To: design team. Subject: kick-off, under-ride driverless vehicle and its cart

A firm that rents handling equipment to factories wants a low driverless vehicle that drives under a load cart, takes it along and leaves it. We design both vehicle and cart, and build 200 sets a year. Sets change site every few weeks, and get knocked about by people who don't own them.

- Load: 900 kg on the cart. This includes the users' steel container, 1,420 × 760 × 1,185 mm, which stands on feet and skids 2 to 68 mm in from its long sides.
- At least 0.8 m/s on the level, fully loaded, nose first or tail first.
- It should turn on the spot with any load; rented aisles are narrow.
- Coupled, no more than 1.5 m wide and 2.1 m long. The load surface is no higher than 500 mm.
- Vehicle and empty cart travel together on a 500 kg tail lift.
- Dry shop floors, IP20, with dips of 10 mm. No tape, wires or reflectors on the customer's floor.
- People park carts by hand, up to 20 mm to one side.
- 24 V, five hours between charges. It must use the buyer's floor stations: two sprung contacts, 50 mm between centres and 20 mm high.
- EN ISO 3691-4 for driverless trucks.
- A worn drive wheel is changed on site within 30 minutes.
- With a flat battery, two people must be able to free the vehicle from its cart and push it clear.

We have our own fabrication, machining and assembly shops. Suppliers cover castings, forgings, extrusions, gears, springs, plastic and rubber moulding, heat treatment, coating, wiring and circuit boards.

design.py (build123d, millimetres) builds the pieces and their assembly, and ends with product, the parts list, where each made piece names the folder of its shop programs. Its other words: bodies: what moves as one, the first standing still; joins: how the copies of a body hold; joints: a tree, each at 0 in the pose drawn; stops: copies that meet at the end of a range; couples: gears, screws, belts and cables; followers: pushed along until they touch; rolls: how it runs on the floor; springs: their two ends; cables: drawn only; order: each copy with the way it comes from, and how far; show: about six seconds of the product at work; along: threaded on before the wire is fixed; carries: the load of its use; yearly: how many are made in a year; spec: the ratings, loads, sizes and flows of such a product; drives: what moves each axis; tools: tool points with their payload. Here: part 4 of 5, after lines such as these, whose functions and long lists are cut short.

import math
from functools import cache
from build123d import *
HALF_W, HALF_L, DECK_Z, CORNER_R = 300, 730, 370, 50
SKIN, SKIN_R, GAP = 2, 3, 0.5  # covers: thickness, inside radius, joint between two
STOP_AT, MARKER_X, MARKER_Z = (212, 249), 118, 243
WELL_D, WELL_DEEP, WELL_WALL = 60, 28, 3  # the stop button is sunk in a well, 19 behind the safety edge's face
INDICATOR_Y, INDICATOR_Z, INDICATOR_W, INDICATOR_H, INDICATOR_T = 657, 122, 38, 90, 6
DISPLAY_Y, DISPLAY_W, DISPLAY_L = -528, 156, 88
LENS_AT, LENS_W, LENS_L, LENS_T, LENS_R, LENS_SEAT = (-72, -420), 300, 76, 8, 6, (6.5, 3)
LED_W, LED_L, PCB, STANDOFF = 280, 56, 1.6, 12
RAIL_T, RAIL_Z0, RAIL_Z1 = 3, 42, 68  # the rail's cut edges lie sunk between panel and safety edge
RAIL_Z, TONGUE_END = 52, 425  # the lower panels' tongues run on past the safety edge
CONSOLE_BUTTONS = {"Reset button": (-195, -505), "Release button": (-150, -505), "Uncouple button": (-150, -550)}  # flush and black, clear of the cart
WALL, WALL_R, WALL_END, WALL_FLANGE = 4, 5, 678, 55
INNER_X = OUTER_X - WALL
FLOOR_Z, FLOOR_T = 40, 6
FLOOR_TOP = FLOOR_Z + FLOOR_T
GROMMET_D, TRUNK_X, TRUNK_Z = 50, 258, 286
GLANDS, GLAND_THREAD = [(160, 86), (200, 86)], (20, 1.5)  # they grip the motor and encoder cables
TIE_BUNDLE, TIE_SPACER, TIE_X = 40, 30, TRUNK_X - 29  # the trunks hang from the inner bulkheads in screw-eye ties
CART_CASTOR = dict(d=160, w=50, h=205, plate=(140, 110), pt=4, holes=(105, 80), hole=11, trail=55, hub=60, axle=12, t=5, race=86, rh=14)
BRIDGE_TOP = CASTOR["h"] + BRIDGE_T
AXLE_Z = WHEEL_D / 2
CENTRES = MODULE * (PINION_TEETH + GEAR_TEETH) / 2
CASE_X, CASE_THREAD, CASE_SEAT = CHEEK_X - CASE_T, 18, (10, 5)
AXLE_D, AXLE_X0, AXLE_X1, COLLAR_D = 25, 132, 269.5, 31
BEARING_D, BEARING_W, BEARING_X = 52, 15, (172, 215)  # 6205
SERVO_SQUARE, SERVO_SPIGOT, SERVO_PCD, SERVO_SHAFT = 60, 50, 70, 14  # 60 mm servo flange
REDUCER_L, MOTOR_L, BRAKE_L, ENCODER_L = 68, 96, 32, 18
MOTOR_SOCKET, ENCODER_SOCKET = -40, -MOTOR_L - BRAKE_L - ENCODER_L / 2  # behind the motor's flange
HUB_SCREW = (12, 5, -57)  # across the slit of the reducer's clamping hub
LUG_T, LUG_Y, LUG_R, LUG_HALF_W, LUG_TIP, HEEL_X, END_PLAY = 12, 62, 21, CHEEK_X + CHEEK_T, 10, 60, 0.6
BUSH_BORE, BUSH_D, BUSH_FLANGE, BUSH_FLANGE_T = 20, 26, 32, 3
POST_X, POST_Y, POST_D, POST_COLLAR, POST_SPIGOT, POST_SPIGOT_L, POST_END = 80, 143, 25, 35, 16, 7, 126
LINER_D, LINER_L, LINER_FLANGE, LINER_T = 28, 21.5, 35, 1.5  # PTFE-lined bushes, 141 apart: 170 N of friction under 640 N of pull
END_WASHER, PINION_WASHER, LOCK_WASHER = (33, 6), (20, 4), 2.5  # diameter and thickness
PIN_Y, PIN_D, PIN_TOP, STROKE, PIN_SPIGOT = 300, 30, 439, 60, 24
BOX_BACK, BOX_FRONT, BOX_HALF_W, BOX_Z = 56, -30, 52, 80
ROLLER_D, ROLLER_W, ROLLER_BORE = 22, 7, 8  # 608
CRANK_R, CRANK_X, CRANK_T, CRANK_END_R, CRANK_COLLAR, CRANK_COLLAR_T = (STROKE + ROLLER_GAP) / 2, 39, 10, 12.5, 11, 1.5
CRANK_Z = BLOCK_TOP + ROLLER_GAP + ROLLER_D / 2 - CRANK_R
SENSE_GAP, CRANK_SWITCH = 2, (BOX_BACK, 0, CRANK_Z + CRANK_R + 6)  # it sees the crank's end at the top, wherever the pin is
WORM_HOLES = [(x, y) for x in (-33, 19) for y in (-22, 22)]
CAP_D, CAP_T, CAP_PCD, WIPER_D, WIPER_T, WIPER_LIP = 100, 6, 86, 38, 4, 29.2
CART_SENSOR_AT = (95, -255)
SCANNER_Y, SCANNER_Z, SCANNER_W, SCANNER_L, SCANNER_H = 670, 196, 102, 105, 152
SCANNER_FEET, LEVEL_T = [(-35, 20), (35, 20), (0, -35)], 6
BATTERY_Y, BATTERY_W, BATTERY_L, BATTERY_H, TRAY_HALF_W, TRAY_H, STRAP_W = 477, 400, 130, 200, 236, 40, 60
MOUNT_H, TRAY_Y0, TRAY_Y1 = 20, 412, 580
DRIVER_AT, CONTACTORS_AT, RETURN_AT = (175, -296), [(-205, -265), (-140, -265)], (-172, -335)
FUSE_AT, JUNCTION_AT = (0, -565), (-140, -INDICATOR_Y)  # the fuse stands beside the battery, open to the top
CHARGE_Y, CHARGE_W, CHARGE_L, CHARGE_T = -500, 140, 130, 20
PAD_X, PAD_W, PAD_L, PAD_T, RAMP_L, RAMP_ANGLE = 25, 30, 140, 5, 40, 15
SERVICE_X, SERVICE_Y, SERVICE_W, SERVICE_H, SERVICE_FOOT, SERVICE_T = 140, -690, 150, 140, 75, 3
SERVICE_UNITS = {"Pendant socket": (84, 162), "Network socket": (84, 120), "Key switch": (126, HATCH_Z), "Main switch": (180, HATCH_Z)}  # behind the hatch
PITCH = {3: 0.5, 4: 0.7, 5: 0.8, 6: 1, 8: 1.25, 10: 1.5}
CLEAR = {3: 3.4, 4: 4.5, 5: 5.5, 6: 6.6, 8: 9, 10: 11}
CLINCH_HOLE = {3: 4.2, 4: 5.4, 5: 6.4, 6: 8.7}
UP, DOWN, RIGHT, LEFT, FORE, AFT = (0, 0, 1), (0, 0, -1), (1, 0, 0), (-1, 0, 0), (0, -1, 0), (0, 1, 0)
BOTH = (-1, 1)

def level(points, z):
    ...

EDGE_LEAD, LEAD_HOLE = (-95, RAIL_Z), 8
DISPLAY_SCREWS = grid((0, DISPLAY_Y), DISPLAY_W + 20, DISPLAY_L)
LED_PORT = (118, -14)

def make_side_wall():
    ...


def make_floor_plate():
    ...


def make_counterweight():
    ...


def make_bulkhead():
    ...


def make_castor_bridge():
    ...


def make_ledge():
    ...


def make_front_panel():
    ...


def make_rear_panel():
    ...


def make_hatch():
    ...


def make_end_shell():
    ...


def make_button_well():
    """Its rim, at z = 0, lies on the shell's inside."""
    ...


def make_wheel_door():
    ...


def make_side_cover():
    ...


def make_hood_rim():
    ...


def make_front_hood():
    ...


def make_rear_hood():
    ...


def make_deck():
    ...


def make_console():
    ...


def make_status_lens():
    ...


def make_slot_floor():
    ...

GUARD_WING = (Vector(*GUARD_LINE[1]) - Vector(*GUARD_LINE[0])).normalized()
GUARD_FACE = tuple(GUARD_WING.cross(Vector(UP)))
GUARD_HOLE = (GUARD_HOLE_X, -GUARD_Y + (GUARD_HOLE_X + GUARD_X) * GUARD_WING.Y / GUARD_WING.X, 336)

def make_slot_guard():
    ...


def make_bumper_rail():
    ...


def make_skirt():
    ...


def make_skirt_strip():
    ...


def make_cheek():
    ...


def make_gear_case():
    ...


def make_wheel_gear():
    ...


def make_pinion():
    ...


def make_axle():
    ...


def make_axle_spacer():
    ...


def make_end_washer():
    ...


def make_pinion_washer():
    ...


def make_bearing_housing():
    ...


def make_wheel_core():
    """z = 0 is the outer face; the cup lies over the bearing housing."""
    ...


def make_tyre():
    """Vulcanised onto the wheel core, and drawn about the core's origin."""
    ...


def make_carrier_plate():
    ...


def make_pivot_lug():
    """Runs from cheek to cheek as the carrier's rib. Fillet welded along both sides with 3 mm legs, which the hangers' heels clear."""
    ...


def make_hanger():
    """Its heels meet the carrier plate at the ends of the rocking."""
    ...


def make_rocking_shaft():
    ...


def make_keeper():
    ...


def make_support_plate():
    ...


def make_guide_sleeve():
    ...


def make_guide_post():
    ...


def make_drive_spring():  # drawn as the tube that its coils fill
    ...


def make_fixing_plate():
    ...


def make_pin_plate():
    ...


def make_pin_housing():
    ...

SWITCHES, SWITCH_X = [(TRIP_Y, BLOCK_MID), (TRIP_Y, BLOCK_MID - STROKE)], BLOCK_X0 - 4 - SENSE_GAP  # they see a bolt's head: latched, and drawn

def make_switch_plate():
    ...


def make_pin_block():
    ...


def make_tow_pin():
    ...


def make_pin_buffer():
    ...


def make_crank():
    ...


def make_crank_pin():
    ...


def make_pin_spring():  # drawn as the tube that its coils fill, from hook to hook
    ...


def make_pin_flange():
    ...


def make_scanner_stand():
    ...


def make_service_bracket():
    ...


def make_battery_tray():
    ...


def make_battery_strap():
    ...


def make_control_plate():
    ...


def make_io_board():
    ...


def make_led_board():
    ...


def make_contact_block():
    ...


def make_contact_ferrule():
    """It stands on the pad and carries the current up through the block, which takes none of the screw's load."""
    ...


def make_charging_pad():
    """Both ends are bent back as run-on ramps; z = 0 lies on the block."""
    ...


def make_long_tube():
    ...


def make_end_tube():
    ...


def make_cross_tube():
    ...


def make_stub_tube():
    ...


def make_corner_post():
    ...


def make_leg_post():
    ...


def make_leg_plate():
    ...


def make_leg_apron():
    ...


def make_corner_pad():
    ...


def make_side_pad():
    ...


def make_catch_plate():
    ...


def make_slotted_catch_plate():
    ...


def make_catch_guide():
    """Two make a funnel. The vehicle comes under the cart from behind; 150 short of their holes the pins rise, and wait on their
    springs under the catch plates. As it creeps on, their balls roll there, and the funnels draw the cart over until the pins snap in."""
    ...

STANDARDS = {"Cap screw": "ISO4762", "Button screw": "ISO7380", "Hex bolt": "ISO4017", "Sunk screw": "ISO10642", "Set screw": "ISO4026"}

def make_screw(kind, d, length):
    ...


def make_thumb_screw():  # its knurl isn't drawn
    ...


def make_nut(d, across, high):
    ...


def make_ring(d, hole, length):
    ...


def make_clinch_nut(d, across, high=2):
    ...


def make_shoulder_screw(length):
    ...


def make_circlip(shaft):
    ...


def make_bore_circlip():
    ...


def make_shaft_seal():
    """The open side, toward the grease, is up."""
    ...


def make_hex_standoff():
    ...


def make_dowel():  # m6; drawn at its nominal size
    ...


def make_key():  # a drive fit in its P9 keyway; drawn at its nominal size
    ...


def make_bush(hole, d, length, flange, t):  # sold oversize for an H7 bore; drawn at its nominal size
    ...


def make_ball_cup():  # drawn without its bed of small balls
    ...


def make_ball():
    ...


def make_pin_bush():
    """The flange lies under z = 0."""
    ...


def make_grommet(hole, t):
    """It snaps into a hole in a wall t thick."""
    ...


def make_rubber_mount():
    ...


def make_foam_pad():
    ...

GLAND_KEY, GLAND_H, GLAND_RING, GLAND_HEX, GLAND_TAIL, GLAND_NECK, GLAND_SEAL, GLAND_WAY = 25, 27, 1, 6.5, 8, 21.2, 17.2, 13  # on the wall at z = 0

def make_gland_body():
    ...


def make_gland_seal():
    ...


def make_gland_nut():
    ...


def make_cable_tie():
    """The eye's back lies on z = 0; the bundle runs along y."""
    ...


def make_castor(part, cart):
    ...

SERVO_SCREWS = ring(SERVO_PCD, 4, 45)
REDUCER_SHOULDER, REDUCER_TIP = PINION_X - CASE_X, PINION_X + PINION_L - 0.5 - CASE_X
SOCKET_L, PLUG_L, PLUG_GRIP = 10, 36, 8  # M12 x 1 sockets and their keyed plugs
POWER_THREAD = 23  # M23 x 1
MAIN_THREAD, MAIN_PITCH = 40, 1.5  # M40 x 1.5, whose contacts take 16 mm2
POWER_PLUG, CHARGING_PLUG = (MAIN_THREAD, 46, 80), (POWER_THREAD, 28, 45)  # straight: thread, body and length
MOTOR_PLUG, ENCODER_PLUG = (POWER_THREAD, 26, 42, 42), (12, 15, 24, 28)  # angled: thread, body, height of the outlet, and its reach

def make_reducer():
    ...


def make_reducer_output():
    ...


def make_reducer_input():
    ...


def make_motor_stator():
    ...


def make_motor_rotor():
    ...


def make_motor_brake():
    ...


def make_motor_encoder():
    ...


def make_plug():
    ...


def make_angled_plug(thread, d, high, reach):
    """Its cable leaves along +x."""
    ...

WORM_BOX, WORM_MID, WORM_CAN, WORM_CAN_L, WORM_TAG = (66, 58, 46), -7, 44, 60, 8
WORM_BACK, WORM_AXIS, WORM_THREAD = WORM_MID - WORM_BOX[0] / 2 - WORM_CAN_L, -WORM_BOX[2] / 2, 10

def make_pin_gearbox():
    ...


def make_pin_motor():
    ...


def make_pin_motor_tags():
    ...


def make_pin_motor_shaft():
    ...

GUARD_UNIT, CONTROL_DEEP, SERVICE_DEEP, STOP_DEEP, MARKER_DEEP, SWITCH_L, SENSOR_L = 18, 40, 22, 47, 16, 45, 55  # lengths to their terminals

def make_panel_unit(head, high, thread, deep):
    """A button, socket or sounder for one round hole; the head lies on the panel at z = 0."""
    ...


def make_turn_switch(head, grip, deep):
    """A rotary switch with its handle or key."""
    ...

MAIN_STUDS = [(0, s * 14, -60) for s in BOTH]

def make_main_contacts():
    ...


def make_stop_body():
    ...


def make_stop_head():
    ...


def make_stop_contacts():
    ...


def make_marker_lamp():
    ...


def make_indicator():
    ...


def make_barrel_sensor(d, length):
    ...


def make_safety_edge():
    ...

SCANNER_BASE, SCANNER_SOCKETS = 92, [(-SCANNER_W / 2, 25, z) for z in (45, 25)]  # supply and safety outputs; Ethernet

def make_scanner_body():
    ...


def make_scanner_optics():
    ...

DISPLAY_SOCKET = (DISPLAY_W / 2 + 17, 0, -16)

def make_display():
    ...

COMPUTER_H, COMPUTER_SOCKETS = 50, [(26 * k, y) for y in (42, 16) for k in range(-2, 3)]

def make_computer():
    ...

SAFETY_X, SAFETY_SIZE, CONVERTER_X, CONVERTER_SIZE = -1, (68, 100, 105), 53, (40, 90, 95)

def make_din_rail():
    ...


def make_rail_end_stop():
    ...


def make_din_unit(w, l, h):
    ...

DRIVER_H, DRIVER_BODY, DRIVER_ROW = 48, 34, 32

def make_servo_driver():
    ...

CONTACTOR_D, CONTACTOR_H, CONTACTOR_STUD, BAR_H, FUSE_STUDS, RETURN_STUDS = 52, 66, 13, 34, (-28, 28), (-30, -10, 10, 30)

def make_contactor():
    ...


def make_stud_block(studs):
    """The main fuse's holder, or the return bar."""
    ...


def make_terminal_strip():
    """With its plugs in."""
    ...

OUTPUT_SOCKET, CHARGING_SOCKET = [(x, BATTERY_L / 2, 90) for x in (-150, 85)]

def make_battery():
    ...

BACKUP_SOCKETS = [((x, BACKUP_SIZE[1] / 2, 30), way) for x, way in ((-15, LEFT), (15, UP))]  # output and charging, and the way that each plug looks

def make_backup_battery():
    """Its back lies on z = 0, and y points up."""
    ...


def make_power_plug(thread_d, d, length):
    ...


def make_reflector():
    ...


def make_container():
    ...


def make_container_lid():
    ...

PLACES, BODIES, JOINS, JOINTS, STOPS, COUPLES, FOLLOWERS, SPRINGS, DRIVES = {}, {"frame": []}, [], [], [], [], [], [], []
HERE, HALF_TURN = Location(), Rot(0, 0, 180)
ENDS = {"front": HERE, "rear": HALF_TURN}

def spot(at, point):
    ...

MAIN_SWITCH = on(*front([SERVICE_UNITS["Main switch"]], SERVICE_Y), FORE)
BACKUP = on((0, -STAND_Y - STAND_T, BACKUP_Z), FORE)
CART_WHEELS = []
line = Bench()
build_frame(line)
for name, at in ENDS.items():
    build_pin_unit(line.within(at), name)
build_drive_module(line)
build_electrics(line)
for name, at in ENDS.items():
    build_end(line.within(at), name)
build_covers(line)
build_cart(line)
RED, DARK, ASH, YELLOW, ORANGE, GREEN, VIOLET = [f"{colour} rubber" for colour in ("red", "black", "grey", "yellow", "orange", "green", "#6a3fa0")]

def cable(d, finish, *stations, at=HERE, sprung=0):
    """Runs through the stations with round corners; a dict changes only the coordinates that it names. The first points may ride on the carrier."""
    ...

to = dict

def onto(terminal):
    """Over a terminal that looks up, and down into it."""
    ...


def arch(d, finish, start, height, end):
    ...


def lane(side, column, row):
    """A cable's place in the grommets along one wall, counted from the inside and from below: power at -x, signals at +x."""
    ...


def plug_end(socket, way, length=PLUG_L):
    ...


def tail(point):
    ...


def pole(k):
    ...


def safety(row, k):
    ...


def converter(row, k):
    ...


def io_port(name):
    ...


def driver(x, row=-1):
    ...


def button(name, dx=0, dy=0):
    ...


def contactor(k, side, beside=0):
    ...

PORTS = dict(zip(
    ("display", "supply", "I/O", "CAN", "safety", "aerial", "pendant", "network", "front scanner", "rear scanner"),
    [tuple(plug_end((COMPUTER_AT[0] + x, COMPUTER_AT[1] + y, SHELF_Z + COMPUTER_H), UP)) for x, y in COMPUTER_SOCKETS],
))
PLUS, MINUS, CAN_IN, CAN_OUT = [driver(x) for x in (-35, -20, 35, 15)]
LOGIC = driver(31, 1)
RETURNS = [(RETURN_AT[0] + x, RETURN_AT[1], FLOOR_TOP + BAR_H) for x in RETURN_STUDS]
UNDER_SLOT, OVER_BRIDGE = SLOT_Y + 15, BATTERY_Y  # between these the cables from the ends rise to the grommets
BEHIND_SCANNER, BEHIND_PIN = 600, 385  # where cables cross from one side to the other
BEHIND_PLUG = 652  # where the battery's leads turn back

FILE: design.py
def lay_power():
    output, charging = [plug_end(Vector(p) + (0, BATTERY_Y, BRIDGE_TOP + SKIN), AFT, plug[2]) for p, plug in ((OUTPUT_SOCKET, POWER_PLUG), (CHARGING_SOCKET, CHARGING_PLUG))]
    fuse = [tail((FUSE_AT[0] + x, FUSE_AT[1], BRIDGE_TOP + BAR_H)) for x in FUSE_STUDS]
    switch, inlet = [spot(MAIN_SWITCH, p) for p in MAIN_STUDS], contactor(0, -1)
    (inner, low), (middle, _), (outer, high) = [lane(-1, k, k) for k in range(3)]
    cable(8, RED, output + (6, 0, 0), to(y=BEHIND_PLUG), to(x=-85), to(y=fuse[0][1]), *onto(fuse[0]))
    cable(8, RED, fuse[1], to(z=200), to(x=outer), to(y=OVER_BRIDGE, z=low), to(y=-OVER_BRIDGE), to(y=-UNDER_SLOT, z=230), to(y=-BEHIND_SCANNER), to(z=switch[0][2]), to(x=switch[0][0]), switch[0])
    cable(8, RED, switch[1], to(y=-BEHIND_SCANNER), to(x=middle), to(z=230), to(y=-UNDER_SLOT), to(y=-OVER_BRIDGE, z=low), to(y=-350), to(z=200), to(y=inlet[1]), *onto(inlet))
    cable(8, DARK, output - (6, 0, 0), to(y=BEHIND_PLUG), to(x=inner, z=200), to(y=UNDER_SLOT, z=output.Z), to(y=OVER_BRIDGE, z=low), to(y=RETURN_AT[1]), to(x=RETURNS[0][0], z=140), RETURNS[0])
    arch(8, RED, contactor(0, 1), 145, contactor(1, 1))
    for finish, start, z, end in ((RED, contactor(1, -1, 3), 150, PLUS), (DARK, RETURNS[3], 135, MINUS)):
        cable(6, finish, start, to(z=z), to(y=-BEHIND_PIN), to(x=end[0]), *onto(end))
    cable(6, RED, contactor(1, -1, -3), to(z=high), to(x=inner), to(y=-PLUS[1]), *onto(tail(PLUS)))
    cable(6, DARK, RETURNS[1], to(z=high), to(x=middle), to(y=20 - MINUS[1]), to(x=-MINUS[0]), to(y=-MINUS[1], z=180), tail(MINUS))
    for k, (finish, start) in enumerate(((RED, [Vector(inlet) - (0, 4, 7), to(y=-308)]), (DARK, [RETURNS[2]]))):
        (x, z), end = lane(-1, 0, 1 + k), converter(1, k)
        cable(4, finish, *start, to(z=220), to(y=-BEHIND_PIN), to(z=z), to(x=x), to(y=-420), to(x=-10), to(x=end[0], z=273 + 8 * k), *onto(end))
    for finish, s in zip((RED, DARK), BOTH):
        bolt = (s * PAD_X, 30 * s - CHARGE_Y, FLOOR_Z - CHARGE_T - PAD_T + 35)
        cable(6, finish, charging - (6 * s, 0, 0), to(y=624 - 6 * s), to(z=80), to(y=bolt[1]), *onto(bolt))


def lay_drive(at):
    """From the front driver to the motor ahead of the axle; the sideways run takes up the suspension's travel."""
    for (d, finish, socket, (_, _, high, reach)), (x, z) in zip(((11, ORANGE, MOTOR_SOCKET, MOTOR_PLUG), (7, GREEN, ENCODER_SOCKET, ENCODER_PLUG)), GLANDS):
        start = plug_end((REDUCER_L - CASE_X - socket + reach, -CENTRES - SERVO_SQUARE / 2, AXLE_Z), FORE, high)
        cable(d, finish, start, to(x=x, z=z), to(y=DRIVER_AT[1] + DRIVER_ROW + 7), at=at, sprung=1)


def lay_end(at):
    """Lamps, stop button and safety edge, each to its plug on the end's terminal strip. The lower panel's leads have a loop of slack."""
    loop = lambda k: (to(z=200), *onto(pole(k)))
    cable(4, ASH, (-HALF_W, -INDICATOR_Y, INDICATOR_Z), to(x=-265), to(z=75), to(y=-705), to(x=pole(2)[0]), *loop(2), at=at)
    cable(4, ASH, (HALF_W, -INDICATOR_Y, INDICATOR_Z), to(x=265), to(z=75), to(y=-716), to(x=pole(9)[0]), *loop(9), at=at)
    cable(4, YELLOW, (EDGE_LEAD[0], -HALF_L - RAIL_T - 3.5, RAIL_Z), to(y=-700), *loop(10), at=at)
    cable(4, ASH, (-MARKER_X, MARKER_DEEP - HALF_L, MARKER_Z), to(y=-685), to(x=pole(8)[0], z=210), to(y=JUNCTION_AT[1], z=160), pole(8), at=at)
    cable(4, ASH, (MARKER_X, MARKER_DEEP - HALF_L, MARKER_Z), to(y=-BEHIND_SCANNER), to(z=180), to(x=pole(7)[0]), *onto(pole(7)), at=at)
    cable(4, YELLOW, (STOP_AT[0] + 5, WELL_DEEP + STOP_DEEP - HALF_L, STOP_AT[1]), to(y=7 - BEHIND_SCANNER), to(z=188), to(x=pole(6)[0]), *onto(pole(6)), at=at)


def to_io_board(d, finish, name, column, row, *stations, beside=0):
    (x, z), port = lane(1, column, row), Vector(io_port(name)) + (0, -beside, 0)
    cable(d, finish, *stations, to(x=x + beside, z=z + beside), to(y=port.Y), *onto(tuple(port)))


def lay_pins():
    height = lambda row, more=0: to(z=lane(1, 0, row)[1] + more)
    for finish, s in zip((RED, DARK), BOTH):
        tag, pair = (BOX_BACK - WORM_AXIS, s * 0.33 * WORM_CAN - PIN_Y, CRANK_Z + WORM_BACK - WORM_TAG), 1.2 * s
        to_io_board(2, finish, "front motor", 1, 0, tag, to(z=FLOOR_TOP + 4), to(x=110, y=pair - PIN_Y - 12), height(0, pair), beside=pair)
        to_io_board(2, finish, "rear motor", 2, 0, tail(tag), to(z=FLOOR_TOP + 4), to(x=-110 - pair, y=PIN_Y + 12 - pair), height(0, pair), to(y=BEHIND_PIN), beside=pair)
    lead = (CRANK_X + CRANK_T + SENSE_GAP + SWITCH_L, -PIN_Y, CRANK_SWITCH[2])
    to_io_board(3.5, ASH, "front crank", 1, 1, lead, to(x=120), height(1))
    to_io_board(3.5, ASH, "rear crank", 3, 1, tail(lead), to(x=-120), height(1), to(y=BEHIND_PIN))
    to_io_board(3.5, ASH, "cart sensor", 1, 3, (*CART_SENSOR_AT, DECK_Z + 5 - SENSOR_L), height(3))
    for k, ((y, z), end) in enumerate(zip(SWITCHES, ("up", "down"))):
        lead = (SWITCH_X - SWITCH_L, y - PIN_Y, z)
        to_io_board(3.5, ASH, f"rear pin {end}", 2, 1 + 2 * k, tail(lead), to(x=100 + 12 * k, y=PIN_Y - y + 8 * k), height(1 + 2 * k))
        (x, z), port = lane(1, 0, 1 - k), io_port(f"front pin {end}")
        cable(3.5, ASH, lead, to(x=-96 - 12 * k), to(z=z), to(y=-BEHIND_PIN), to(x=x), to(y=-420), to(x=port[0] + 24 * k), to(y=port[1]), *[to(x=port[0])] * k, port)


def lay_signals():
    guard, scans = [plug_end(Vector(p) + (0, -SCANNER_Y, SCANNER_Z), LEFT) for p in SCANNER_SOCKETS]
    for finish, start, column, row, end in (
        (YELLOW, [tail(pole(1)), to(z=206)], 1, 2, [to(y=safety(1, 3)[1]), *onto(safety(1, 3))]),
        (ASH, [tail(pole(0)), to(z=197)], 3, 0, [to(y=io_port("rear lamps")[1]), *onto(io_port("rear lamps"))]),
        (DARK, [tail(guard)], 2, 2, [to(y=safety(-1, 3)[1]), *onto(safety(-1, 3))]),
        (GREEN, [tail(scans)], 3, 3, [to(y=-503), to(x=-45), *onto(PORTS["rear scanner"])]),
    ):
        x, z = lane(1, column, row)
        cable(6, finish, *start, to(x=x), to(y=UNDER_SLOT), to(y=OVER_BRIDGE, z=z), *end)
    cable(6, DARK, guard, to(x=-135), to(y=-584), to(x=safety(-1, -1)[0]), to(z=295), *onto(safety(-1, -1)))
    cable(6, GREEN, scans, to(x=PORTS["front scanner"][0]), to(y=-570), to(z=272), *onto(PORTS["front scanner"]))
    cable(6, YELLOW, pole(1), to(z=206), to(y=-573), to(x=safety(-1, 0)[0]), to(z=295), *onto(safety(-1, 0)))
    cable(6, ASH, pole(0), to(z=197), to(y=-582), to(x=io_port("front lamps")[0]), *onto(io_port("front lamps")))
    x, z = SERVICE_UNITS["Key switch"]
    cable(4, YELLOW, (x, SERVICE_Y + CONTROL_DEEP, z), to(y=-630), to(z=172), to(y=-BEHIND_SCANNER), to(x=pole(3)[0]), *onto(pole(3)))
    back = Vector(GUARD_HOLE) - Vector(GUARD_FACE) * GUARD_UNIT
    for finish, s, k in ((RED, -1, 3), (DARK, 1, 4)):  # sounder
        tag = back + GUARD_WING * 4 * s
        cable(2, finish, tag, tag - Vector(GUARD_FACE) * 10, to(z=260), to(x=pole(k)[0], y=-630), to(z=120), *onto(pole(k)), at=HALF_TURN)
    cable(3, DARK, back, back - Vector(GUARD_FACE) * 15, to(z=290), *onto(PORTS["aerial"]))
    for k, s in enumerate(BOTH):  # contactor coils
        (x, y), (u, z) = CONTACTORS_AT[k], lane(-1, 1, 1 + k)
        cable(4, YELLOW, (x + s * CONTACTOR_D / 2, y, 80), to(x=x + s * 45), to(y=-372), to(x=-222 + 8 * k), to(z=z), to(x=u), to(y=-428), to(x=-40), *onto(safety(1, k - 2)))
    x, z = lane(1, 0, 3)
    cable(6, YELLOW, LOGIC, to(z=z), to(x=x), to(y=safety(1, 2)[1]), *onto(safety(1, 2)))
    x, z = lane(-1, 2, 1)
    cable(6, YELLOW, tail(LOGIC), to(z=z), to(x=x), to(y=-436), to(x=-225), to(x=-180, z=306), to(x=-40), *onto(safety(1, 0)))
    x, z = lane(1, 0, 2)
    cable(5, VIOLET, CAN_IN, to(z=z), to(x=x), to(y=-424), to(x=215), to(x=170, z=316), to(x=-70), *onto(PORTS["CAN"]))
    cable(5, VIOLET, CAN_OUT, to(z=200), to(y=-280), to(z=z), to(x=x), to(y=377), to(x=-150), to(x=-CAN_IN[0], z=200), to(y=-CAN_IN[1], z=150), tail(CAN_IN))


def lay_shelf():
    arch(4, RED, converter(-1, 0), 306, safety(-1, 1))
    arch(4, RED, converter(-1, 1), 320, PORTS["supply"])
    arch(4, RED, converter(-1, 3), 280, io_port("supply"))
    cable(4, RED, safety(-1, 2), to(z=290), to(y=-560), to(x=85, z=270), *onto(io_port("motor supply")))
    arch(4, YELLOW, safety(1, 1), 306, io_port("interlocks"))
    arch(5, GREEN, PORTS["safety"], 286, safety(1, -3))
    arch(5, VIOLET, PORTS["I/O"], 327, io_port("bus"))
    arch(3.5, ASH, io_port("status light"), 316, (LENS_AT[0] + LED_PORT[0], LENS_AT[1] + LED_PORT[1], DECK_Z - STANDOFF - PCB))
    cable(5, DARK, plug_end(Vector(DISPLAY_SOCKET) + (0, DISPLAY_Y, DECK_Z), RIGHT), to(x=160), to(y=-462, z=335), to(x=-140), *onto(PORTS["display"]))
    for k, name in enumerate(("Reset", "Release")):
        start, end = button(name), safety(-1, -2 - k)
        cable(4, YELLOW, start, to(z=312 - 8 * k), to(x=start[0] + 40, y=end[1]), *onto(end))
    for k, name in enumerate(("Pendant", "Network")):
        (x, z), port = SERVICE_UNITS[f"{name} socket"], PORTS[name.lower()]
        cable(5, GREEN, (x, SERVICE_Y + SERVICE_DEEP, z), to(y=-646 + 20 * k), to(z=276 - 8 * k), to(y=-592), to(x=port[0]), *onto(port))


def lay_rescue():
    """From the backup battery to the two buttons, and from these to the pins' drivers and the brakes."""
    _, _, high, reach = ENCODER_PLUG
    output, charging = [spot(BACKUP, plug_end(socket, AFT, high) + Vector(way) * reach) for socket, way in BACKUP_SOCKETS]
    brake, wall = driver(5, 1), INNER_X - 12
    cable(4, RED, output, to(x=pole(11)[0]), to(y=pole(11)[1], z=120), pole(11))
    cable(4, RED, charging, to(y=-696), to(z=125), to(x=-40), to(x=-70, y=-688), to(x=pole(5)[0]), *onto(pole(5)))
    cable(4, RED, pole(4), to(z=255), *onto(button("Uncouple", -5, -5)))
    arch(4, RED, button("Uncouple", -5, 5), 294, button("Release", -5, -5))
    cable(4, RED, button("Uncouple", 6), to(z=316), to(x=io_port("rescue")[0]), *onto(io_port("rescue")))
    x, z = lane(-1, 2, 2)
    cable(4, RED, button("Release", -5, 6), to(z=z), to(x=x), to(y=-BEHIND_PIN), to(x=-wall, y=-365), to(y=-345), to(z=166), to(y=-390), to(x=brake[0]), *onto(brake))
    x, z = lane(1, 3, 2)
    along = [to(x=wall), to(z=z), to(y=-245), to(x=x, y=-225), to(y=345), to(x=wall, y=365), to(y=BEHIND_PIN), to(z=205)]
    cable(4, RED, driver(-5, 1), to(z=240), to(y=-295), *along, to(x=-brake[0]), *onto(tail(brake)))


lay_power()
for at in ENDS.values():
    lay_drive(at)
    lay_end(at)
lay_pins()
lay_signals()
lay_shelf()
lay_rescue()

WHITE, GREY, BLACK = "#f0efe9 paint", "#4b5054 paint", "#1b1b1d paint"
S235, DC01, C45 = "mild steel S235", "steel DC01", "steel C45"
MADE = {
    (S235, GREY): ["Floor plate", "Bulkhead", "Castor bridge", "Side wall", "Ledge", "Counterweight", "Scanner stand", "Service bracket"],
    (DC01, GREY): ["Front panel", "Rear panel", "Bumper rail", "Wheel door", "Battery tray", "Battery strap"],
    (DC01, "#84878b paint"): ["Hatch"],
    (DC01, WHITE): ["End shell", "Side cover", "Hood rim", "Front hood", "Rear hood", "Deck"],
    (DC01, BLACK): ["Console", "Slot floor", "Slot guard"],
    (S235, "zinc steel"): ["Carrier plate", "Cheek", "Pivot lug", "Support plate", "Hanger", "Keeper", "Fixing plate", "Pin plate", "Pin housing", "End washer", "Pinion washer"],
    ("galvanised steel DX51D", "zinc steel"): ["Control plate", "Switch plate"],
    (C45, "blackened steel"): ["Bearing housing", "Wheel core", "Guide sleeve", "Pin block", "Crank", "Crank pin"],
    ("case-hardening steel 16MnCr5", "steel"): ["Wheel gear", "Pinion"],
    (C45, "steel"): ["Axle", "Axle spacer", "Guide post", "Rocking shaft"],
    ("hardened shaft steel", "steel"): ["Tow pin"],
    ("aluminium 6061-T6", "aluminium"): ["Gear case"],
    ("spring steel", "steel"): ["Drive spring", "Pin spring"],
    ("stainless steel 304", "stainless steel"): ["Skirt strip"],
    ("rubber", "black rubber"): ["Skirt"],
    ("rubber NR", "grey rubber"): ["Tyre"],
    ("acetal (POM)", "black plastic"): ["Pin flange"],
    ("TPU", "#c8862a plastic"): ["Pin buffer"],
    ("phenolic laminate", "#5a3420 plastic"): ["Contact block"],
    ("brass C360", "tin"): ["Contact ferrule"],
    ("acrylic", "#2a1fe0 plastic"): ["Status lens"],
    ("copper", "copper"): ["Charging pad"],
    ("FR4", "green"): ["IO board", "LED board"],
    (S235, WHITE): ["Button well", "End tube", "Long tube", "Cross tube", "Stub tube", "Corner post", "Leg post", "Leg plate", "Leg apron", "Corner pad", "Side pad", "Catch plate", "Slotted catch plate", "Catch guide"],
}


def thread(male, d, pitch, point, way, length):
    return {"male": male, "d": d, "pitch": pitch, "from": list(point), "to": list(Vector(point) + Vector(way) * length)}


def tapped(d, points, way, depth):
    return [thread(False, d, PITCH[d], p, way, depth) for p in points]


def sockets(points, way, d=12, pitch=1):
    return [thread(True, d, pitch, p, way, SOCKET_L) for p in points]


def unit(name, material, finish, grams, threads=(), **more):
    return {"bought": name, "material": material, "finish": finish, "grams": grams, **({"threads": list(threads)} if threads else {}), **more}


SERVO = "brushless servo motor 24 V 400 W, 3000 rpm, 1.27 N m, 60 mm flange, with spring brake 1.3 N m and encoder"
REDUCER = "planetary reducer 60 mm, 10:1, keyed shaft 14"
WORM = "worm gear motor 24 V 48 W, 10 rpm, 15 N m, 66 x 58, shaft 12 mm in ball bearings"
SMALL_CASTOR = "swivel castor, top plate 100 x 85, 100 x 32 polyurethane, 150 kg"
LARGE_CASTOR = "swivel castor, top plate 140 x 110, 160 x 50 polyurethane, 205 high, 550 kg"  # two carry 500 kg each if one hangs
STOP = "emergency stop button 22 mm, 40 mm head, twist release, 2 NC"
SCANNER = "safety laser scanner 24 V 6 W, 270 degrees, with switched fields and Ethernet measuring output"
BATTERY = "lithium iron phosphate battery 24 V 60 Ah, with protection board, thermistor and fused charging port"
BACKUP_PACK = "lithium iron phosphate backup battery 24 V 1.2 Ah, 8 A, with its own charger, protection board, thermistor and fuse"
ISOLATOR = "battery isolator switch 24 V 100 A, 22 mm hole"
GLAND = "cable gland M20 x 1.5, cable 7 to 13 mm, nylon, IP68"
BALL = "ball transfer unit 12, press-in 22, steel ball, 25 kg"
SWITCH = unit("inductive limit switch M12 x 1, 4 mm, 24 V", "brass", "nickel", 30, [thread(True, 12, 1, (0, 0, -0.5), DOWN, 38)])
CONTAINER = "steel parts container 1420 x 760 x 1185, with lid"
BARREL = [thread(True, 22, 1.5, (0, 0, -0.5), DOWN, 12.5)]
BOUGHT = {
    **{name: {"bought": f"{STANDARDS[name.rpartition(' ')[0]]} {name.rpartition(' ')[2]}"} for name in PLACES if name.rpartition(" ")[0] in STANDARDS},
    "Nut M5": {"bought": "ISO4032 M5"},
    "Nut M6": {"bought": "ISO4032 M6"},
    "Lock nut M10": {"bought": "ISO7040 M10"},
    "Clinch nut M4": {"bought": "CLINCH M4"},
    "Clinch nut M6": {"bought": "CLINCH M6"},
    "Board standoff": {"bought": "STANDOFF M3x12"},
    "Dowel": {"bought": "ISO2338 6x16"},
    "Axle bearing inner": {"bought": "BEARING 6205"},  # all ball bearings are sealed; balls and seals aren't drawn
    "Axle bearing outer": {"bought": "BEARING 6205"},
    "Roller inner": {"bought": "BEARING 608"},
    "Roller outer": {"bought": "BEARING 608"},
    "Lock washer M5": unit("spring lock washer M5, DIN 7980, square section, 5.1 x 8.8 x 1.6", "spring steel", "zinc steel", 0.5),
    "Lock washer M8": unit("spring lock washer M8, DIN 7980, square section, 8.1 x 12.7 x 2", "spring steel", "zinc steel", 1.2),
    "Lock washer M10": unit("spring lock washer M10, DIN 7980, square section, 10.2 x 16 x 2.5", "spring steel", "zinc steel", 2.3),
    "Thumb screw": unit("knurled thumb screw M4 x 8, low, head 16 x 3.5", "steel", "zinc steel", 6, [thread(True, 4, PITCH[4], (0, 0, 0), DOWN, 8)]),
    "Hex standoff": unit("hexagon standoff M3 x 12, female-female, 5.5 across flats, brass", "brass", "brass", 2, tapped(3, [(0, 0, 0)], UP, STANDOFF)),
    "Guide screw": unit("shoulder screw 8 x 30, M6, ISO 7379, 12.9", "alloy steel 12.9", "blackened steel", 19, [thread(True, 6, 1, (0, 0, 0), DOWN, 11)]),
    "Anchor screw": unit("shoulder screw 8 x 20, M6, ISO 7379, 12.9", "alloy steel 12.9", "blackened steel", 15, [thread(True, 6, 1, (0, 0, 0), DOWN, 11)]),
    "Circlip 8": unit("shaft circlip DIN 471 8 x 0.8, groove 7.6 x 0.9", "spring steel", "blackened spring steel", 0.2),
    "Circlip 25": unit("shaft circlip DIN 471 25 x 1.2, groove 23.9 x 1.3", "spring steel", "blackened spring steel", 1.9),
    "Bore circlip 52": unit("bore circlip DIN 472 52 x 2, groove 55 x 2.15", "spring steel", "blackened spring steel", 8.8),
    "Key": unit("parallel key DIN6885 A 8 x 7 x 20, steel C45", C45, "bright steel", 8),
    "Pivot bush": unit("flanged sintered bush 20 x 26 x 15, flange 32 x 3", "sintered bronze", "bronze", 27),
    "Guide bush": unit("flanged composite bush 25 x 28 x 21.5, flange 35 x 1.5, PTFE-lined steel", "steel", "bronze", 23),
    "Pin bush": unit("oil-free plain guide bush 30 x 45 x 123, long, flanged, bronze with graphite plugs", "bronze", "bronze", 1050),
    "Pin ball cup": unit(BALL, "zinc steel", "zinc steel", 26),
    "Pin ball": unit(BALL, "bearing steel", "chrome", 7),
    "Shaft seal": unit("rotary shaft seal 30 x 47 x 7, type A, nbr", "rubber", "black rubber", 16),
    "Wiper": unit("rod wiper 30 x 38 x 4, nbr", "rubber", "black rubber", 2),
    "Grommet": unit("snap-in rubber grommet for a 50 mm hole, 4 mm panel", "rubber", "black rubber", 11),
    "Lead grommet": unit("snap-in rubber grommet for an 8 mm hole, 5 mm panel", "rubber", "black rubber", 0.5),
    "Gland body": unit(GLAND, "pa6", "grey plastic", 6, [thread(True, *GLAND_THREAD, (0, 0, GLAND_RING), DOWN, GLAND_RING + GLAND_TAIL)]),
    "Gland seal": unit(GLAND, "rubber", "black rubber", 2),
    "Gland nut": unit(GLAND, "pa6", "grey plastic", 4),
    "Cable tie": unit("screw-eye cable tie 3.6 x 200, M4, nylon, closed on a bundle of 40", "pa6", "white plastic", 1),
    "Tie spacer": unit("plain spacer tube 8 x 4.3 x 30, aluminium", "aluminium", "aluminium", 2.9),
    "Foam pad": unit("self-adhesive cellular rubber pad 24 x 50 x 5", "foam", "black rubber", 2),
    "Levelling bush": unit("rubber bush 16 x 5.5 x 6, 70 Shore A", "rubber", "black rubber", 1.3),
    "Rubber mount": unit("rubber buffer mount 20 x 20 M6, stud 18 mm and tapped hole", "rubber", "black rubber", 20, [thread(True, 6, 1, (0, 0, 0), DOWN, 18), *tapped(6, [(0, 0, MOUNT_H)], DOWN, 7)]),
    "Ring nut M22": unit("panel nut M22 x 1.5", "pa6", "grey plastic", 4, [thread(False, 22, 1.5, (0, 0, 0), UP, 6)]),
    "Lamp nut M10": {"bought": "ISO4035 M10x1"},
    "Sensor nut M12": unit("sensor nut M12 x 1", "brass", "nickel", 4, [thread(False, 12, 1, (0, 0, 0), UP, 4)]),
    "Sensor nut M18": unit("sensor nut M18 x 1", "brass", "nickel", 8, [thread(False, 18, 1, (0, 0, 0), UP, 4)]),
    "Plug M12": unit("keyed cable plug M12 x 1", "pa6", "black plastic", 20, [thread(False, 12, 1, (0, 0, 0), UP, PLUG_GRIP)]),
    "Encoder plug": unit("keyed angled cable plug M12 x 1", "pa6", "black plastic", 22, [thread(False, 12, 1, (0, 0, 0), UP, PLUG_GRIP)]),
    "Motor plug": unit("keyed angled servo power plug M23 x 1, four poles of 30 A and a brake pair", "brass", "nickel", 140, [thread(False, POWER_THREAD, 1, (0, 0, 0), UP, PLUG_GRIP)]),
    "Castor plate": unit(SMALL_CASTOR, "zinc steel", "zinc steel", 295),
    "Castor fork": unit(SMALL_CASTOR, "zinc steel", "zinc steel", 304),
    "Castor wheel": unit(SMALL_CASTOR, "rubber", "dark grey", 198),  # polyurethane on a nylon centre
    "Cart castor plate": unit(LARGE_CASTOR, "zinc steel", "zinc steel", 723),
    "Cart castor fork": unit(LARGE_CASTOR, "zinc steel", "dark grey paint", 1250),
    "Cart castor wheel": unit(LARGE_CASTOR, "rubber", "#d9a832 plastic", 900),  # polyurethane on an aluminium centre
    "Reducer": unit(REDUCER, "steel", "blackened steel", 620, tapped(5, level(SERVO_SCREWS, 0), DOWN, 11) + tapped(5, level(SERVO_SCREWS, -REDUCER_L), UP, 11)),
    "Reducer output": unit(REDUCER, "steel", "steel", 240, tapped(5, [(0, 0, REDUCER_TIP)], DOWN, 13)),
    "Reducer input": unit(REDUCER, "steel", "steel", 140, tapped(4, [(HUB_SCREW[0], -0.75, HUB_SCREW[2])], FORE, 11)),
    "Motor stator": unit(SERVO, "aluminium", "black paint", 1050, sockets([(SERVO_SQUARE / 2, 0, MOTOR_SOCKET)], RIGHT, POWER_THREAD)),
    "Motor rotor": unit(SERVO, "steel", "steel", 460),
    "Motor brake": unit(SERVO, "steel", "steel", 380),
    "Motor encoder": unit(SERVO, "aluminium", "#b3261e plastic", 90, sockets([(SERVO_SQUARE / 2, 0, -ENCODER_L / 2)], RIGHT)),
    "Pin motor": unit(WORM, "nickel steel", "nickel", 380),
    "Pin motor tags": unit(WORM, "brass", "brass", 0.22),
    "Pin gearbox": unit(WORM, "zinc alloy", "zinc alloy", 620, tapped(4, level(WORM_HOLES, 0), DOWN, WORM_THREAD)),
    "Pin motor shaft": unit(WORM, "steel", "steel", 55),
    "Pin switch": SWITCH,
    "Crank switch": SWITCH,
    "Cart sensor": unit("reflex photoelectric sensor M18 x 1, 24 V", "brass", "nickel", 50, [thread(True, 18, 1, (0, 0, -0.5), DOWN, 48)]),
    "Reflector": unit("self-adhesive reflector 60 x 40", "acrylic", "red plastic", 10),
    "Scanner body": unit(SCANNER, "aluminium", "#e8c227 paint", 950, tapped(5, level(SCANNER_FEET, 0), UP, 12) + sockets(SCANNER_SOCKETS, LEFT)),
    "Scanner optics": unit(SCANNER, "PC", "black plastic", 250),
    "Safety edge": unit("pressure-sensitive safety edge 45 high, with two corners, self-adhesive, 24 V", "rubber", "black rubber", 900),
    "Stop button body": unit(STOP, "pa6", "black plastic", 14, BARREL),
    "Stop button head": unit(STOP, "pa6", "red plastic", 14),
    "Stop button contacts": unit(STOP, "pa6", "grey plastic", 28),
    "Main switch": unit(ISOLATOR, "pa6", "red plastic", 30, BARREL),
    "Main contacts": unit(ISOLATOR, "pa6", "grey plastic", 130, [thread(False, 22, 1.5, (0, 0, -9), DOWN, 9)]),
    "Key switch": unit("compact key switch 24 V 1 A, 22 mm hole", "zinc alloy", "chrome", 60, BARREL),
    **{name: unit("flush push button 24 V 6 A, 1 NO and 1 NC, 22 mm hole", "pa6", "black plastic", 30, BARREL) for name in CONSOLE_BUTTONS},
    "Pendant socket": unit("panel socket for the hand pendant, 8 poles, 22 mm hole", "brass", "nickel", 40, BARREL),
    "Network socket": unit("panel socket RJ45, 22 mm hole", "pa6", "black plastic", 25, BARREL),
    "Sounder": unit("panel sounder 24 V 0.5 W, 22 mm hole", "pa6", "black plastic", 30, BARREL),
    "Aerial": unit("wireless LAN puck aerial, 22 mm hole", "pa6", "black plastic", 50, BARREL),
    "Marker lamp": unit("LED marker lamp 24 V 0.5 W, 42 x 14", "PC", "#e0705a plastic", 12, [thread(True, 10, 1, (0, 0, -0.5), DOWN, 15)]),
    "Indicator": unit("LED turn indicator 24 V 1 W, 90 x 38", "PC", "#e6eadc plastic", 30),
    "Display": unit("touch display 7 inch, 24 V 6 W", "aluminium", "#3a3c46 plastic", 600, tapped(4, [(x, y - DISPLAY_Y, 0) for x, y in DISPLAY_SCREWS], DOWN, 8) + sockets([DISPLAY_SOCKET], RIGHT)),
    "Computer": unit("fanless navigation computer 24 V 20 W, with gyro, CAN, biased RS-485, four Ethernet ports and wireless LAN", "aluminium", "aluminium", 1100, sockets(level(COMPUTER_SOCKETS, COMPUTER_H), UP)),
    "DIN rail": unit("top-hat rail 35 x 7.5, EN 60715, 140 long", "zinc steel", "zinc steel", 45),
    "Rail end stop": unit("end clip for a top-hat rail 35, 6 wide", "pa6", "grey plastic", 10),
    "Safety controller": unit("two-channel safety controller 24 V 5 W, with two encoder inputs, field switching, two force-guided relays of 8 A and rail clip", "PC", "yellow plastic", 450),
    "Converter": unit("DC/DC converter 24 V to 24 V, 240 W, fused input, with rail clip", "aluminium", "aluminium", 560),
    "Servo driver": unit("servo driver 24 V, 20 A, 40 A peak, CAN, with logic supply, precharge, safe torque off, encoder output, brake output and diode-coupled brake release input", "aluminium", "#24406e paint", 550),
    "Contactor": unit("DC contactor 100 A, coil 24 V 2 W", "pa6", "black plastic", 220),
    "Fuse holder": unit("fuse holder with 70 A fuse, 32 V", "pa6", "black plastic", 90),
    "Battery": unit(BATTERY, "steel", "#23507a paint", 17000, sockets([OUTPUT_SOCKET], AFT, MAIN_THREAD, MAIN_PITCH) + sockets([CHARGING_SOCKET], AFT, POWER_THREAD)),
    "Backup battery": unit(BACKUP_PACK, "ABS", "black plastic", 450, sockets([socket for socket, _ in BACKUP_SOCKETS], AFT)),
    "Backup plug": unit("keyed angled power plug M12 x 1, two poles of 12 A", "pa6", "black plastic", 24, [thread(False, 12, 1, (0, 0, 0), UP, PLUG_GRIP)]),
    "Power plug": unit("keyed power plug M40 x 1.5, two poles, 70 A", "brass", "nickel", 320, [thread(False, MAIN_THREAD, MAIN_PITCH, (0, 0, 0), UP, PLUG_GRIP)]),
    "Charging plug": unit("keyed power plug M23 x 1, two poles, 30 A", "brass", "nickel", 90, [thread(False, POWER_THREAD, 1, (0, 0, 0), UP, PLUG_GRIP)]),
    "Return bar": unit("bus bar with four M8 studs, 100 A", "pa6", "black plastic", 120),
    "Terminal strip": unit("plug-in terminal strip with 12 keyed plugs, 24 V 10 A", "pa6", "grey plastic", 120),
    "Container": unit(CONTAINER, "steel", "#c9c4ba paint", 80000, prop=True),
    "Container lid": unit(CONTAINER, "steel", "#c9c4ba paint", 15000, prop=True),
}


def roll(distance, towed):
    """The vehicle has rolled so far, and has taken the cart so far with it."""
    return {"roll": distance, "cart": distance - towed, **{wheel: math.degrees(2 * towed / CART_CASTOR["d"]) for wheel, _ in CART_WHEELS}}


CRANKS, TOWED = [f"{name} crank" for name in ENDS], 700
# At a friction of 0.6 the tyres grip with 1,000 N, more than the 675 N of a start and the 870 N of the brakes, and with 230 N m about the
# upright, against 159 that the loaded cart takes to roll round. The drivers keep the pull under 750 N; nose and tail stay down to 900 N.
# Swinging loaded castors from rest takes more, as with any such tractor. So with over 500 kg a turn is entered rolling, on a curve of 1 m
# or more, and at a pick-up or reversal the drivers hold only the sum of the wheels' speeds for the first 0.3 m: the train yaws freely, by
# 7 degrees at most, while the castors come round, and is then steered back.
PAYLOAD, PULL = 900, 640  # kg on the cart, which makes 1,000 kg towed; N at the pin, to start it
PIN_DRAG = 270  # N of friction in bush, catch plate and wiper, on a pin that is drawn under that pull

if __name__ == "__main__":
    assembly = Compound(children=[
        *[p * make_floor_plate() for p in PLACES["Floor plate"]],  # Floor plate
        *[p * make_bulkhead() for p in PLACES["Bulkhead"]],  # Bulkhead
        *[p * make_clinch_nut(6, 11, 4) for p in PLACES["Clinch nut M6"]],  # Clinch nut M6
        *[p * make_castor_bridge() for p in PLACES["Castor bridge"]],  # Castor bridge
        *[p * make_side_wall() for p in PLACES["Side wall"]],  # Side wall
        *[p * make_ledge() for p in PLACES["Ledge"]],  # Ledge
        *[p * make_grommet(GROMMET_D, WALL) for p in PLACES["Grommet"]],  # Grommet
        *[p * make_gland_body() for p in PLACES["Gland body"]],  # Gland body
        *[p * make_gland_seal() for p in PLACES["Gland seal"]],  # Gland seal
        *[p * make_gland_nut() for p in PLACES["Gland nut"]],  # Gland nut
        *[p * make_ring(8, 4.3, TIE_SPACER) for p in PLACES["Tie spacer"]],  # Tie spacer
        *[p * make_cable_tie() for p in PLACES["Cable tie"]],  # Cable tie
        *[p * make_castor("plate", False) for p in PLACES["Castor plate"]],  # Castor plate

        *[p * make_castor("fork", False) for p in PLACES["Castor fork"]],  # Castor fork
        *[p * make_castor("wheel", False) for p in PLACES["Castor wheel"]],  # Castor wheel
        *[p * make_ring(12.7, 8.1, 2) for p in PLACES["Lock washer M8"]],  # Lock washer M8
        *[p * make_counterweight() for p in PLACES["Counterweight"]],  # Counterweight
        *[p * make_pin_plate() for p in PLACES["Pin plate"]],  # Pin plate
        *[p * make_pin_housing() for p in PLACES["Pin housing"]],  # Pin housing
        *[p * make_pin_bush() for p in PLACES["Pin bush"]],  # Pin bush
        *[p * make_pin_motor() for p in PLACES["Pin motor"]],  # Pin motor
        *[p * make_pin_motor_shaft() for p in PLACES["Pin motor shaft"]],  # Pin motor shaft
        *[p * make_pin_gearbox() for p in PLACES["Pin gearbox"]],  # Pin gearbox
        *[p * make_pin_motor_tags() for p in PLACES["Pin motor tags"]],  # Pin motor tags
        *[p * make_crank() for p in PLACES["Crank"]],  # Crank
        *[p * make_crank_pin() for p in PLACES["Crank pin"]],  # Crank pin
        *[p * make_ring(12.5, ROLLER_BORE, ROLLER_W) for p in PLACES["Roller inner"]],  # Roller inner
        *[p * make_ring(ROLLER_D, 13.1, ROLLER_W) for p in PLACES["Roller outer"]],  # Roller outer
        *[p * make_circlip(8) for p in PLACES["Circlip 8"]],  # Circlip 8
        *[p * make_barrel_sensor(12, SWITCH_L) for p in PLACES["Crank switch"]],  # Crank switch
        *[p * make_pin_block() for p in PLACES["Pin block"]],  # Pin block
        *[p * make_pin_buffer() for p in PLACES["Pin buffer"]],  # Pin buffer
        *[p * make_tow_pin() for p in PLACES["Tow pin"]],  # Tow pin
        *[p * make_ball_cup() for p in PLACES["Pin ball cup"]],  # Pin ball cup
        *[p * make_ball() for p in PLACES["Pin ball"]],  # Pin ball
        *[p * make_shoulder_screw(30) for p in PLACES["Guide screw"]],  # Guide screw
        *[p * make_shoulder_screw(20) for p in PLACES["Anchor screw"]],  # Anchor screw
        *[p * make_nut(6, 10, 5.2) for p in PLACES["Nut M6"]],  # Nut M6
        *[p * make_pin_spring() for p in PLACES["Pin spring"]],  # Pin spring
        *[p * make_switch_plate() for p in PLACES["Switch plate"]],  # Switch plate
        *[p * make_barrel_sensor(12, SWITCH_L) for p in PLACES["Pin switch"]],  # Pin switch
        *[p * make_nut(12, 17, 4) for p in PLACES["Sensor nut M12"]],  # Sensor nut M12
        *[p * make_carrier_plate() for p in PLACES["Carrier plate"]],  # Carrier plate
        *[p * make_cheek() for p in PLACES["Cheek"]],  # Cheek
        *[p * make_pivot_lug() for p in PLACES["Pivot lug"]],  # Pivot lug
        *[p * make_bush(BUSH_BORE, BUSH_D, LUG_T + BUSH_FLANGE_T, BUSH_FLANGE, BUSH_FLANGE_T) for p in PLACES["Pivot bush"]],  # Pivot bush
        *[p * make_axle() for p in PLACES["Axle"]],  # Axle
        *[p * make_ring(33.6, AXLE_D, BEARING_W) for p in PLACES["Axle bearing inner"]],  # Axle bearing inner
        *[p * make_ring(BEARING_D, 34.2, BEARING_W) for p in PLACES["Axle bearing outer"]],  # Axle bearing outer
        *[p * make_bearing_housing() for p in PLACES["Bearing housing"]],  # Bearing housing
        *[p * make_shaft_seal() for p in PLACES["Shaft seal"]],  # Shaft seal
        *[p * make_bore_circlip() for p in PLACES["Bore circlip 52"]],  # Bore circlip 52
        *[p * make_axle_spacer() for p in PLACES["Axle spacer"]],  # Axle spacer
        *[p * make_key() for p in PLACES["Key"]],  # Key
        *[p * make_wheel_gear() for p in PLACES["Wheel gear"]],  # Wheel gear
        *[p * make_circlip(25) for p in PLACES["Circlip 25"]],  # Circlip 25
        *[p * make_gear_case() for p in PLACES["Gear case"]],  # Gear case
        *[p * make_dowel() for p in PLACES["Dowel"]],  # Dowel
        *[p * make_reducer_output() for p in PLACES["Reducer output"]],  # Reducer output
        *[p * make_reducer_input() for p in PLACES["Reducer input"]],  # Reducer input
        *[p * make_reducer() for p in PLACES["Reducer"]],  # Reducer
        *[p * make_pinion() for p in PLACES["Pinion"]],  # Pinion
        *[p * make_pinion_washer() for p in PLACES["Pinion washer"]],  # Pinion washer
        *[p * make_motor_stator() for p in PLACES["Motor stator"]],  # Motor stator
        *[p * make_motor_rotor() for p in PLACES["Motor rotor"]],  # Motor rotor
        *[p * make_motor_brake() for p in PLACES["Motor brake"]],  # Motor brake
        *[p * make_motor_encoder() for p in PLACES["Motor encoder"]],  # Motor encoder
        *[p * make_angled_plug(*MOTOR_PLUG) for p in PLACES["Motor plug"]],  # Motor plug
        *[p * make_angled_plug(*ENCODER_PLUG) for p in PLACES["Encoder plug"]],  # Encoder plug
        *[p * make_plug() for p in PLACES["Plug M12"]],  # Plug M12
        *[p * make_wheel_core() for p in PLACES["Wheel core"]],  # Wheel core
        *[p * make_tyre() for p in PLACES["Tyre"]],  # Tyre
        *[p * make_end_washer() for p in PLACES["End washer"]],  # End washer
        *[p * make_ring(16, 10.2, LOCK_WASHER) for p in PLACES["Lock washer M10"]],  # Lock washer M10
        *[p * make_support_plate() for p in PLACES["Support plate"]],  # Support plate
        *[p * make_hanger() for p in PLACES["Hanger"]],  # Hanger
        *[p * make_guide_sleeve() for p in PLACES["Guide sleeve"]],  # Guide sleeve
        *[p * make_bush(POST_D, LINER_D, LINER_L, LINER_FLANGE, LINER_T) for p in PLACES["Guide bush"]],  # Guide bush
        *[p * make_fixing_plate() for p in PLACES["Fixing plate"]],  # Fixing plate
        *[p * make_guide_post() for p in PLACES["Guide post"]],  # Guide post
        *[p * make_drive_spring() for p in PLACES["Drive spring"]],  # Drive spring
        *[p * make_rocking_shaft() for p in PLACES["Rocking shaft"]],  # Rocking shaft
        *[p * make_keeper() for p in PLACES["Keeper"]],  # Keeper
        *[p * make_servo_driver() for p in PLACES["Servo driver"]],  # Servo driver
        *[p * make_terminal_strip() for p in PLACES["Terminal strip"]],  # Terminal strip
        *[p * make_contactor() for p in PLACES["Contactor"]],  # Contactor
        *[p * make_stud_block(RETURN_STUDS) for p in PLACES["Return bar"]],  # Return bar
        *[p * make_stud_block(FUSE_STUDS) for p in PLACES["Fuse holder"]],  # Fuse holder
        *[p * make_contact_block() for p in PLACES["Contact block"]],  # Contact block
        *[p * make_charging_pad() for p in PLACES["Charging pad"]],  # Charging pad
        *[p * make_contact_ferrule() for p in PLACES["Contact ferrule"]],  # Contact ferrule
        *[p * make_ring(8.8, 5.1, 1.6) for p in PLACES["Lock washer M5"]],  # Lock washer M5
        *[p * make_nut(5, 8, 4.7) for p in PLACES["Nut M5"]],  # Nut M5
        *[p * make_service_bracket() for p in PLACES["Service bracket"]],  # Service bracket
        *[p * make_panel_unit(28, 12, 22, SERVICE_DEEP) for p in PLACES["Pendant socket"]],  # Pendant socket
        *[p * make_nut(22, 26, 6) for p in PLACES["Ring nut M22"]],  # Ring nut M22
        *[p * make_panel_unit(30, 6, 22, SERVICE_DEEP) for p in PLACES["Network socket"]],  # Network socket
        *[p * make_control_plate() for p in PLACES["Control plate"]],  # Control plate
        *[p * make_clinch_nut(4, 7.9) for p in PLACES["Clinch nut M4"]],  # Clinch nut M4
        *[p * make_ring(CLINCH_HOLE[3], 3, STANDOFF) for p in PLACES["Board standoff"]],  # Board standoff
        *[p * make_computer() for p in PLACES["Computer"]],  # Computer
        *[p * make_din_rail() for p in PLACES["DIN rail"]],  # DIN rail
        *[p * make_rail_end_stop() for p in PLACES["Rail end stop"]],  # Rail end stop
        *[p * make_din_unit(*SAFETY_SIZE) for p in PLACES["Safety controller"]],  # Safety controller
        *[p * make_din_unit(*CONVERTER_SIZE) for p in PLACES["Converter"]],  # Converter
        *[p * make_io_board() for p in PLACES["IO board"]],  # IO board
        *[p * make_rubber_mount() for p in PLACES["Rubber mount"]],  # Rubber mount
        *[p * make_battery_tray() for p in PLACES["Battery tray"]],  # Battery tray
        *[p * make_battery() for p in PLACES["Battery"]],  # Battery
        *[p * make_battery_strap() for p in PLACES["Battery strap"]],  # Battery strap
        *[p * make_foam_pad() for p in PLACES["Foam pad"]],  # Foam pad
        *[p * make_power_plug(*POWER_PLUG) for p in PLACES["Power plug"]],  # Power plug
        *[p * make_power_plug(*CHARGING_PLUG) for p in PLACES["Charging plug"]],  # Charging plug
        *[p * make_slot_floor() for p in PLACES["Slot floor"]],  # Slot floor
        *[p * make_slot_guard() for p in PLACES["Slot guard"]],  # Slot guard
        *[p * make_panel_unit(40, 12, 22, GUARD_UNIT) for p in PLACES["Aerial"]],  # Aerial
        *[p * make_scanner_stand() for p in PLACES["Scanner stand"]],  # Scanner stand
        *[p * make_ring(16, CLEAR[5], LEVEL_T) for p in PLACES["Levelling bush"]],  # Levelling bush
        *[p * make_scanner_body() for p in PLACES["Scanner body"]],  # Scanner body
        *[p * make_scanner_optics() for p in PLACES["Scanner optics"]],  # Scanner optics
        *[p * make_backup_battery() for p in PLACES["Backup battery"]],  # Backup battery
        *[p * make_angled_plug(*ENCODER_PLUG) for p in PLACES["Backup plug"]],  # Backup plug
        *[p * make_front_panel() for p in PLACES["Front panel"]],  # Front panel
        *[p * make_hatch() for p in PLACES["Hatch"]],  # Hatch
        *[p * make_thumb_screw() for p in PLACES["Thumb screw"]],  # Thumb screw
        *[p * make_bumper_rail() for p in PLACES["Bumper rail"]],  # Bumper rail
        *[p * make_grommet(LEAD_HOLE, SKIN + RAIL_T) for p in PLACES["Lead grommet"]],  # Lead grommet
        *[p * make_safety_edge() for p in PLACES["Safety edge"]],  # Safety edge
        *[p * make_end_shell() for p in PLACES["End shell"]],  # End shell
        *[p * make_button_well() for p in PLACES["Button well"]],  # Button well
        *[p * make_stop_body() for p in PLACES["Stop button body"]],  # Stop button body
        *[p * make_stop_head() for p in PLACES["Stop button head"]],  # Stop button head
        *[p * make_stop_contacts() for p in PLACES["Stop button contacts"]],  # Stop button contacts
        *[p * make_marker_lamp() for p in PLACES["Marker lamp"]],  # Marker lamp
        *[p * make_nut(10, 16, 5) for p in PLACES["Lamp nut M10"]],  # Lamp nut M10
        *[p * make_indicator() for p in PLACES["Indicator"]],  # Indicator
        *[p * make_panel_unit(30, 8, 22, GUARD_UNIT) for p in PLACES["Sounder"]],  # Sounder
        *[p * make_rear_panel() for p in PLACES["Rear panel"]],  # Rear panel
        *[p * make_turn_switch(44, 10, 14) for p in PLACES["Main switch"]],  # Main switch
        *[p * make_turn_switch(30, 2.5, CONTROL_DEEP) for p in PLACES["Key switch"]],  # Key switch
        *[p * make_panel_unit(30, 3, 22, CONTROL_DEEP) for p in PLACES["Reset button"]],  # Reset button
        *[p * make_panel_unit(30, 3, 22, CONTROL_DEEP) for p in PLACES["Release button"]],  # Release button
        *[p * make_panel_unit(30, 3, 22, CONTROL_DEEP) for p in PLACES["Uncouple button"]],  # Uncouple button
        *[p * make_main_contacts() for p in PLACES["Main contacts"]],  # Main contacts
        *[p * make_side_cover() for p in PLACES["Side cover"]],  # Side cover
        *[p * make_wheel_door() for p in PLACES["Wheel door"]],  # Wheel door
        *[p * make_skirt() for p in PLACES["Skirt"]],  # Skirt
        *[p * make_skirt_strip() for p in PLACES["Skirt strip"]],  # Skirt strip
        *[p * make_front_hood() for p in PLACES["Front hood"]],  # Front hood
        *[p * make_hood_rim() for p in PLACES["Hood rim"]],  # Hood rim
        *[p * make_rear_hood() for p in PLACES["Rear hood"]],  # Rear hood
        *[p * make_console() for p in PLACES["Console"]],  # Console
        *[p * make_display() for p in PLACES["Display"]],  # Display
        *[p * make_status_lens() for p in PLACES["Status lens"]],  # Status lens
        *[p * make_hex_standoff() for p in PLACES["Hex standoff"]],  # Hex standoff
        *[p * make_led_board() for p in PLACES["LED board"]],  # LED board
        *[p * make_deck() for p in PLACES["Deck"]],  # Deck
        *[p * make_barrel_sensor(18, SENSOR_L) for p in PLACES["Cart sensor"]],  # Cart sensor
        *[p * make_nut(18, 24, 4) for p in PLACES["Sensor nut M18"]],  # Sensor nut M18
        *[p * make_ring(WIPER_D, WIPER_LIP, WIPER_T) for p in PLACES["Wiper"]],  # Wiper
        *[p * make_pin_flange() for p in PLACES["Pin flange"]],  # Pin flange
        *[p * make_end_tube() for p in PLACES["End tube"]],  # End tube
        *[p * make_long_tube() for p in PLACES["Long tube"]],  # Long tube
        *[p * make_cross_tube() for p in PLACES["Cross tube"]],  # Cross tube
        *[p * make_catch_plate() for p in PLACES["Catch plate"]],  # Catch plate
        *[p * make_slotted_catch_plate() for p in PLACES["Slotted catch plate"]],  # Slotted catch plate
        *[p * make_catch_guide() for p in PLACES["Catch guide"]],  # Catch guide
        *[p * make_corner_post() for p in PLACES["Corner post"]],  # Corner post
        *[p * make_stub_tube() for p in PLACES["Stub tube"]],  # Stub tube
        *[p * make_side_pad() for p in PLACES["Side pad"]],  # Side pad
        *[p * make_corner_pad() for p in PLACES["Corner pad"]],  # Corner pad
        *[p * make_leg_post() for p in PLACES["Leg post"]],  # Leg post
        *[p * make_leg_plate() for p in PLACES["Leg plate"]],  # Leg plate
        *[p * make_leg_apron() for p in PLACES["Leg apron"]],  # Leg apron
        *[p * make_castor("plate", True) for p in PLACES["Cart castor plate"]],  # Cart castor plate
        *[p * make_castor("fork", True) for p in PLACES["Cart castor fork"]],  # Cart castor fork
        *[p * make_castor("wheel", True) for p in PLACES["Cart castor wheel"]],  # Cart castor wheel
        *[p * make_nut(10, 16, 11.4) for p in PLACES["Lock nut M10"]],  # Lock nut M10
        *[p * make_reflector() for p in PLACES["Reflector"]],  # Reflector
        *[p * make_container() for p in PLACES["Container"]],  # Container
        *[p * make_container_lid() for p in PLACES["Container lid"]],  # Container lid
        *[p * make_screw("Button screw", 4, 10) for p in PLACES["Button screw M4x10"]],  # Button screw M4x10
        *[p * make_screw("Button screw", 4, 12) for p in PLACES["Button screw M4x12"]],  # Button screw M4x12
        *[p * make_screw("Button screw", 4, 6) for p in PLACES["Button screw M4x6"]],  # Button screw M4x6
        *[p * make_screw("Button screw", 4, 8) for p in PLACES["Button screw M4x8"]],  # Button screw M4x8
        *[p * make_screw("Button screw", 5, 25) for p in PLACES["Button screw M5x25"]],  # Button screw M5x25
        *[p * make_screw("Button screw", 6, 8) for p in PLACES["Button screw M6x8"]],  # Button screw M6x8
        *[p * make_screw("Cap screw", 10, 30) for p in PLACES["Cap screw M10x30"]],  # Cap screw M10x30
        *[p * make_screw("Cap screw", 3, 12) for p in PLACES["Cap screw M3x12"]],  # Cap screw M3x12
        *[p * make_screw("Cap screw", 3, 6) for p in PLACES["Cap screw M3x6"]],  # Cap screw M3x6
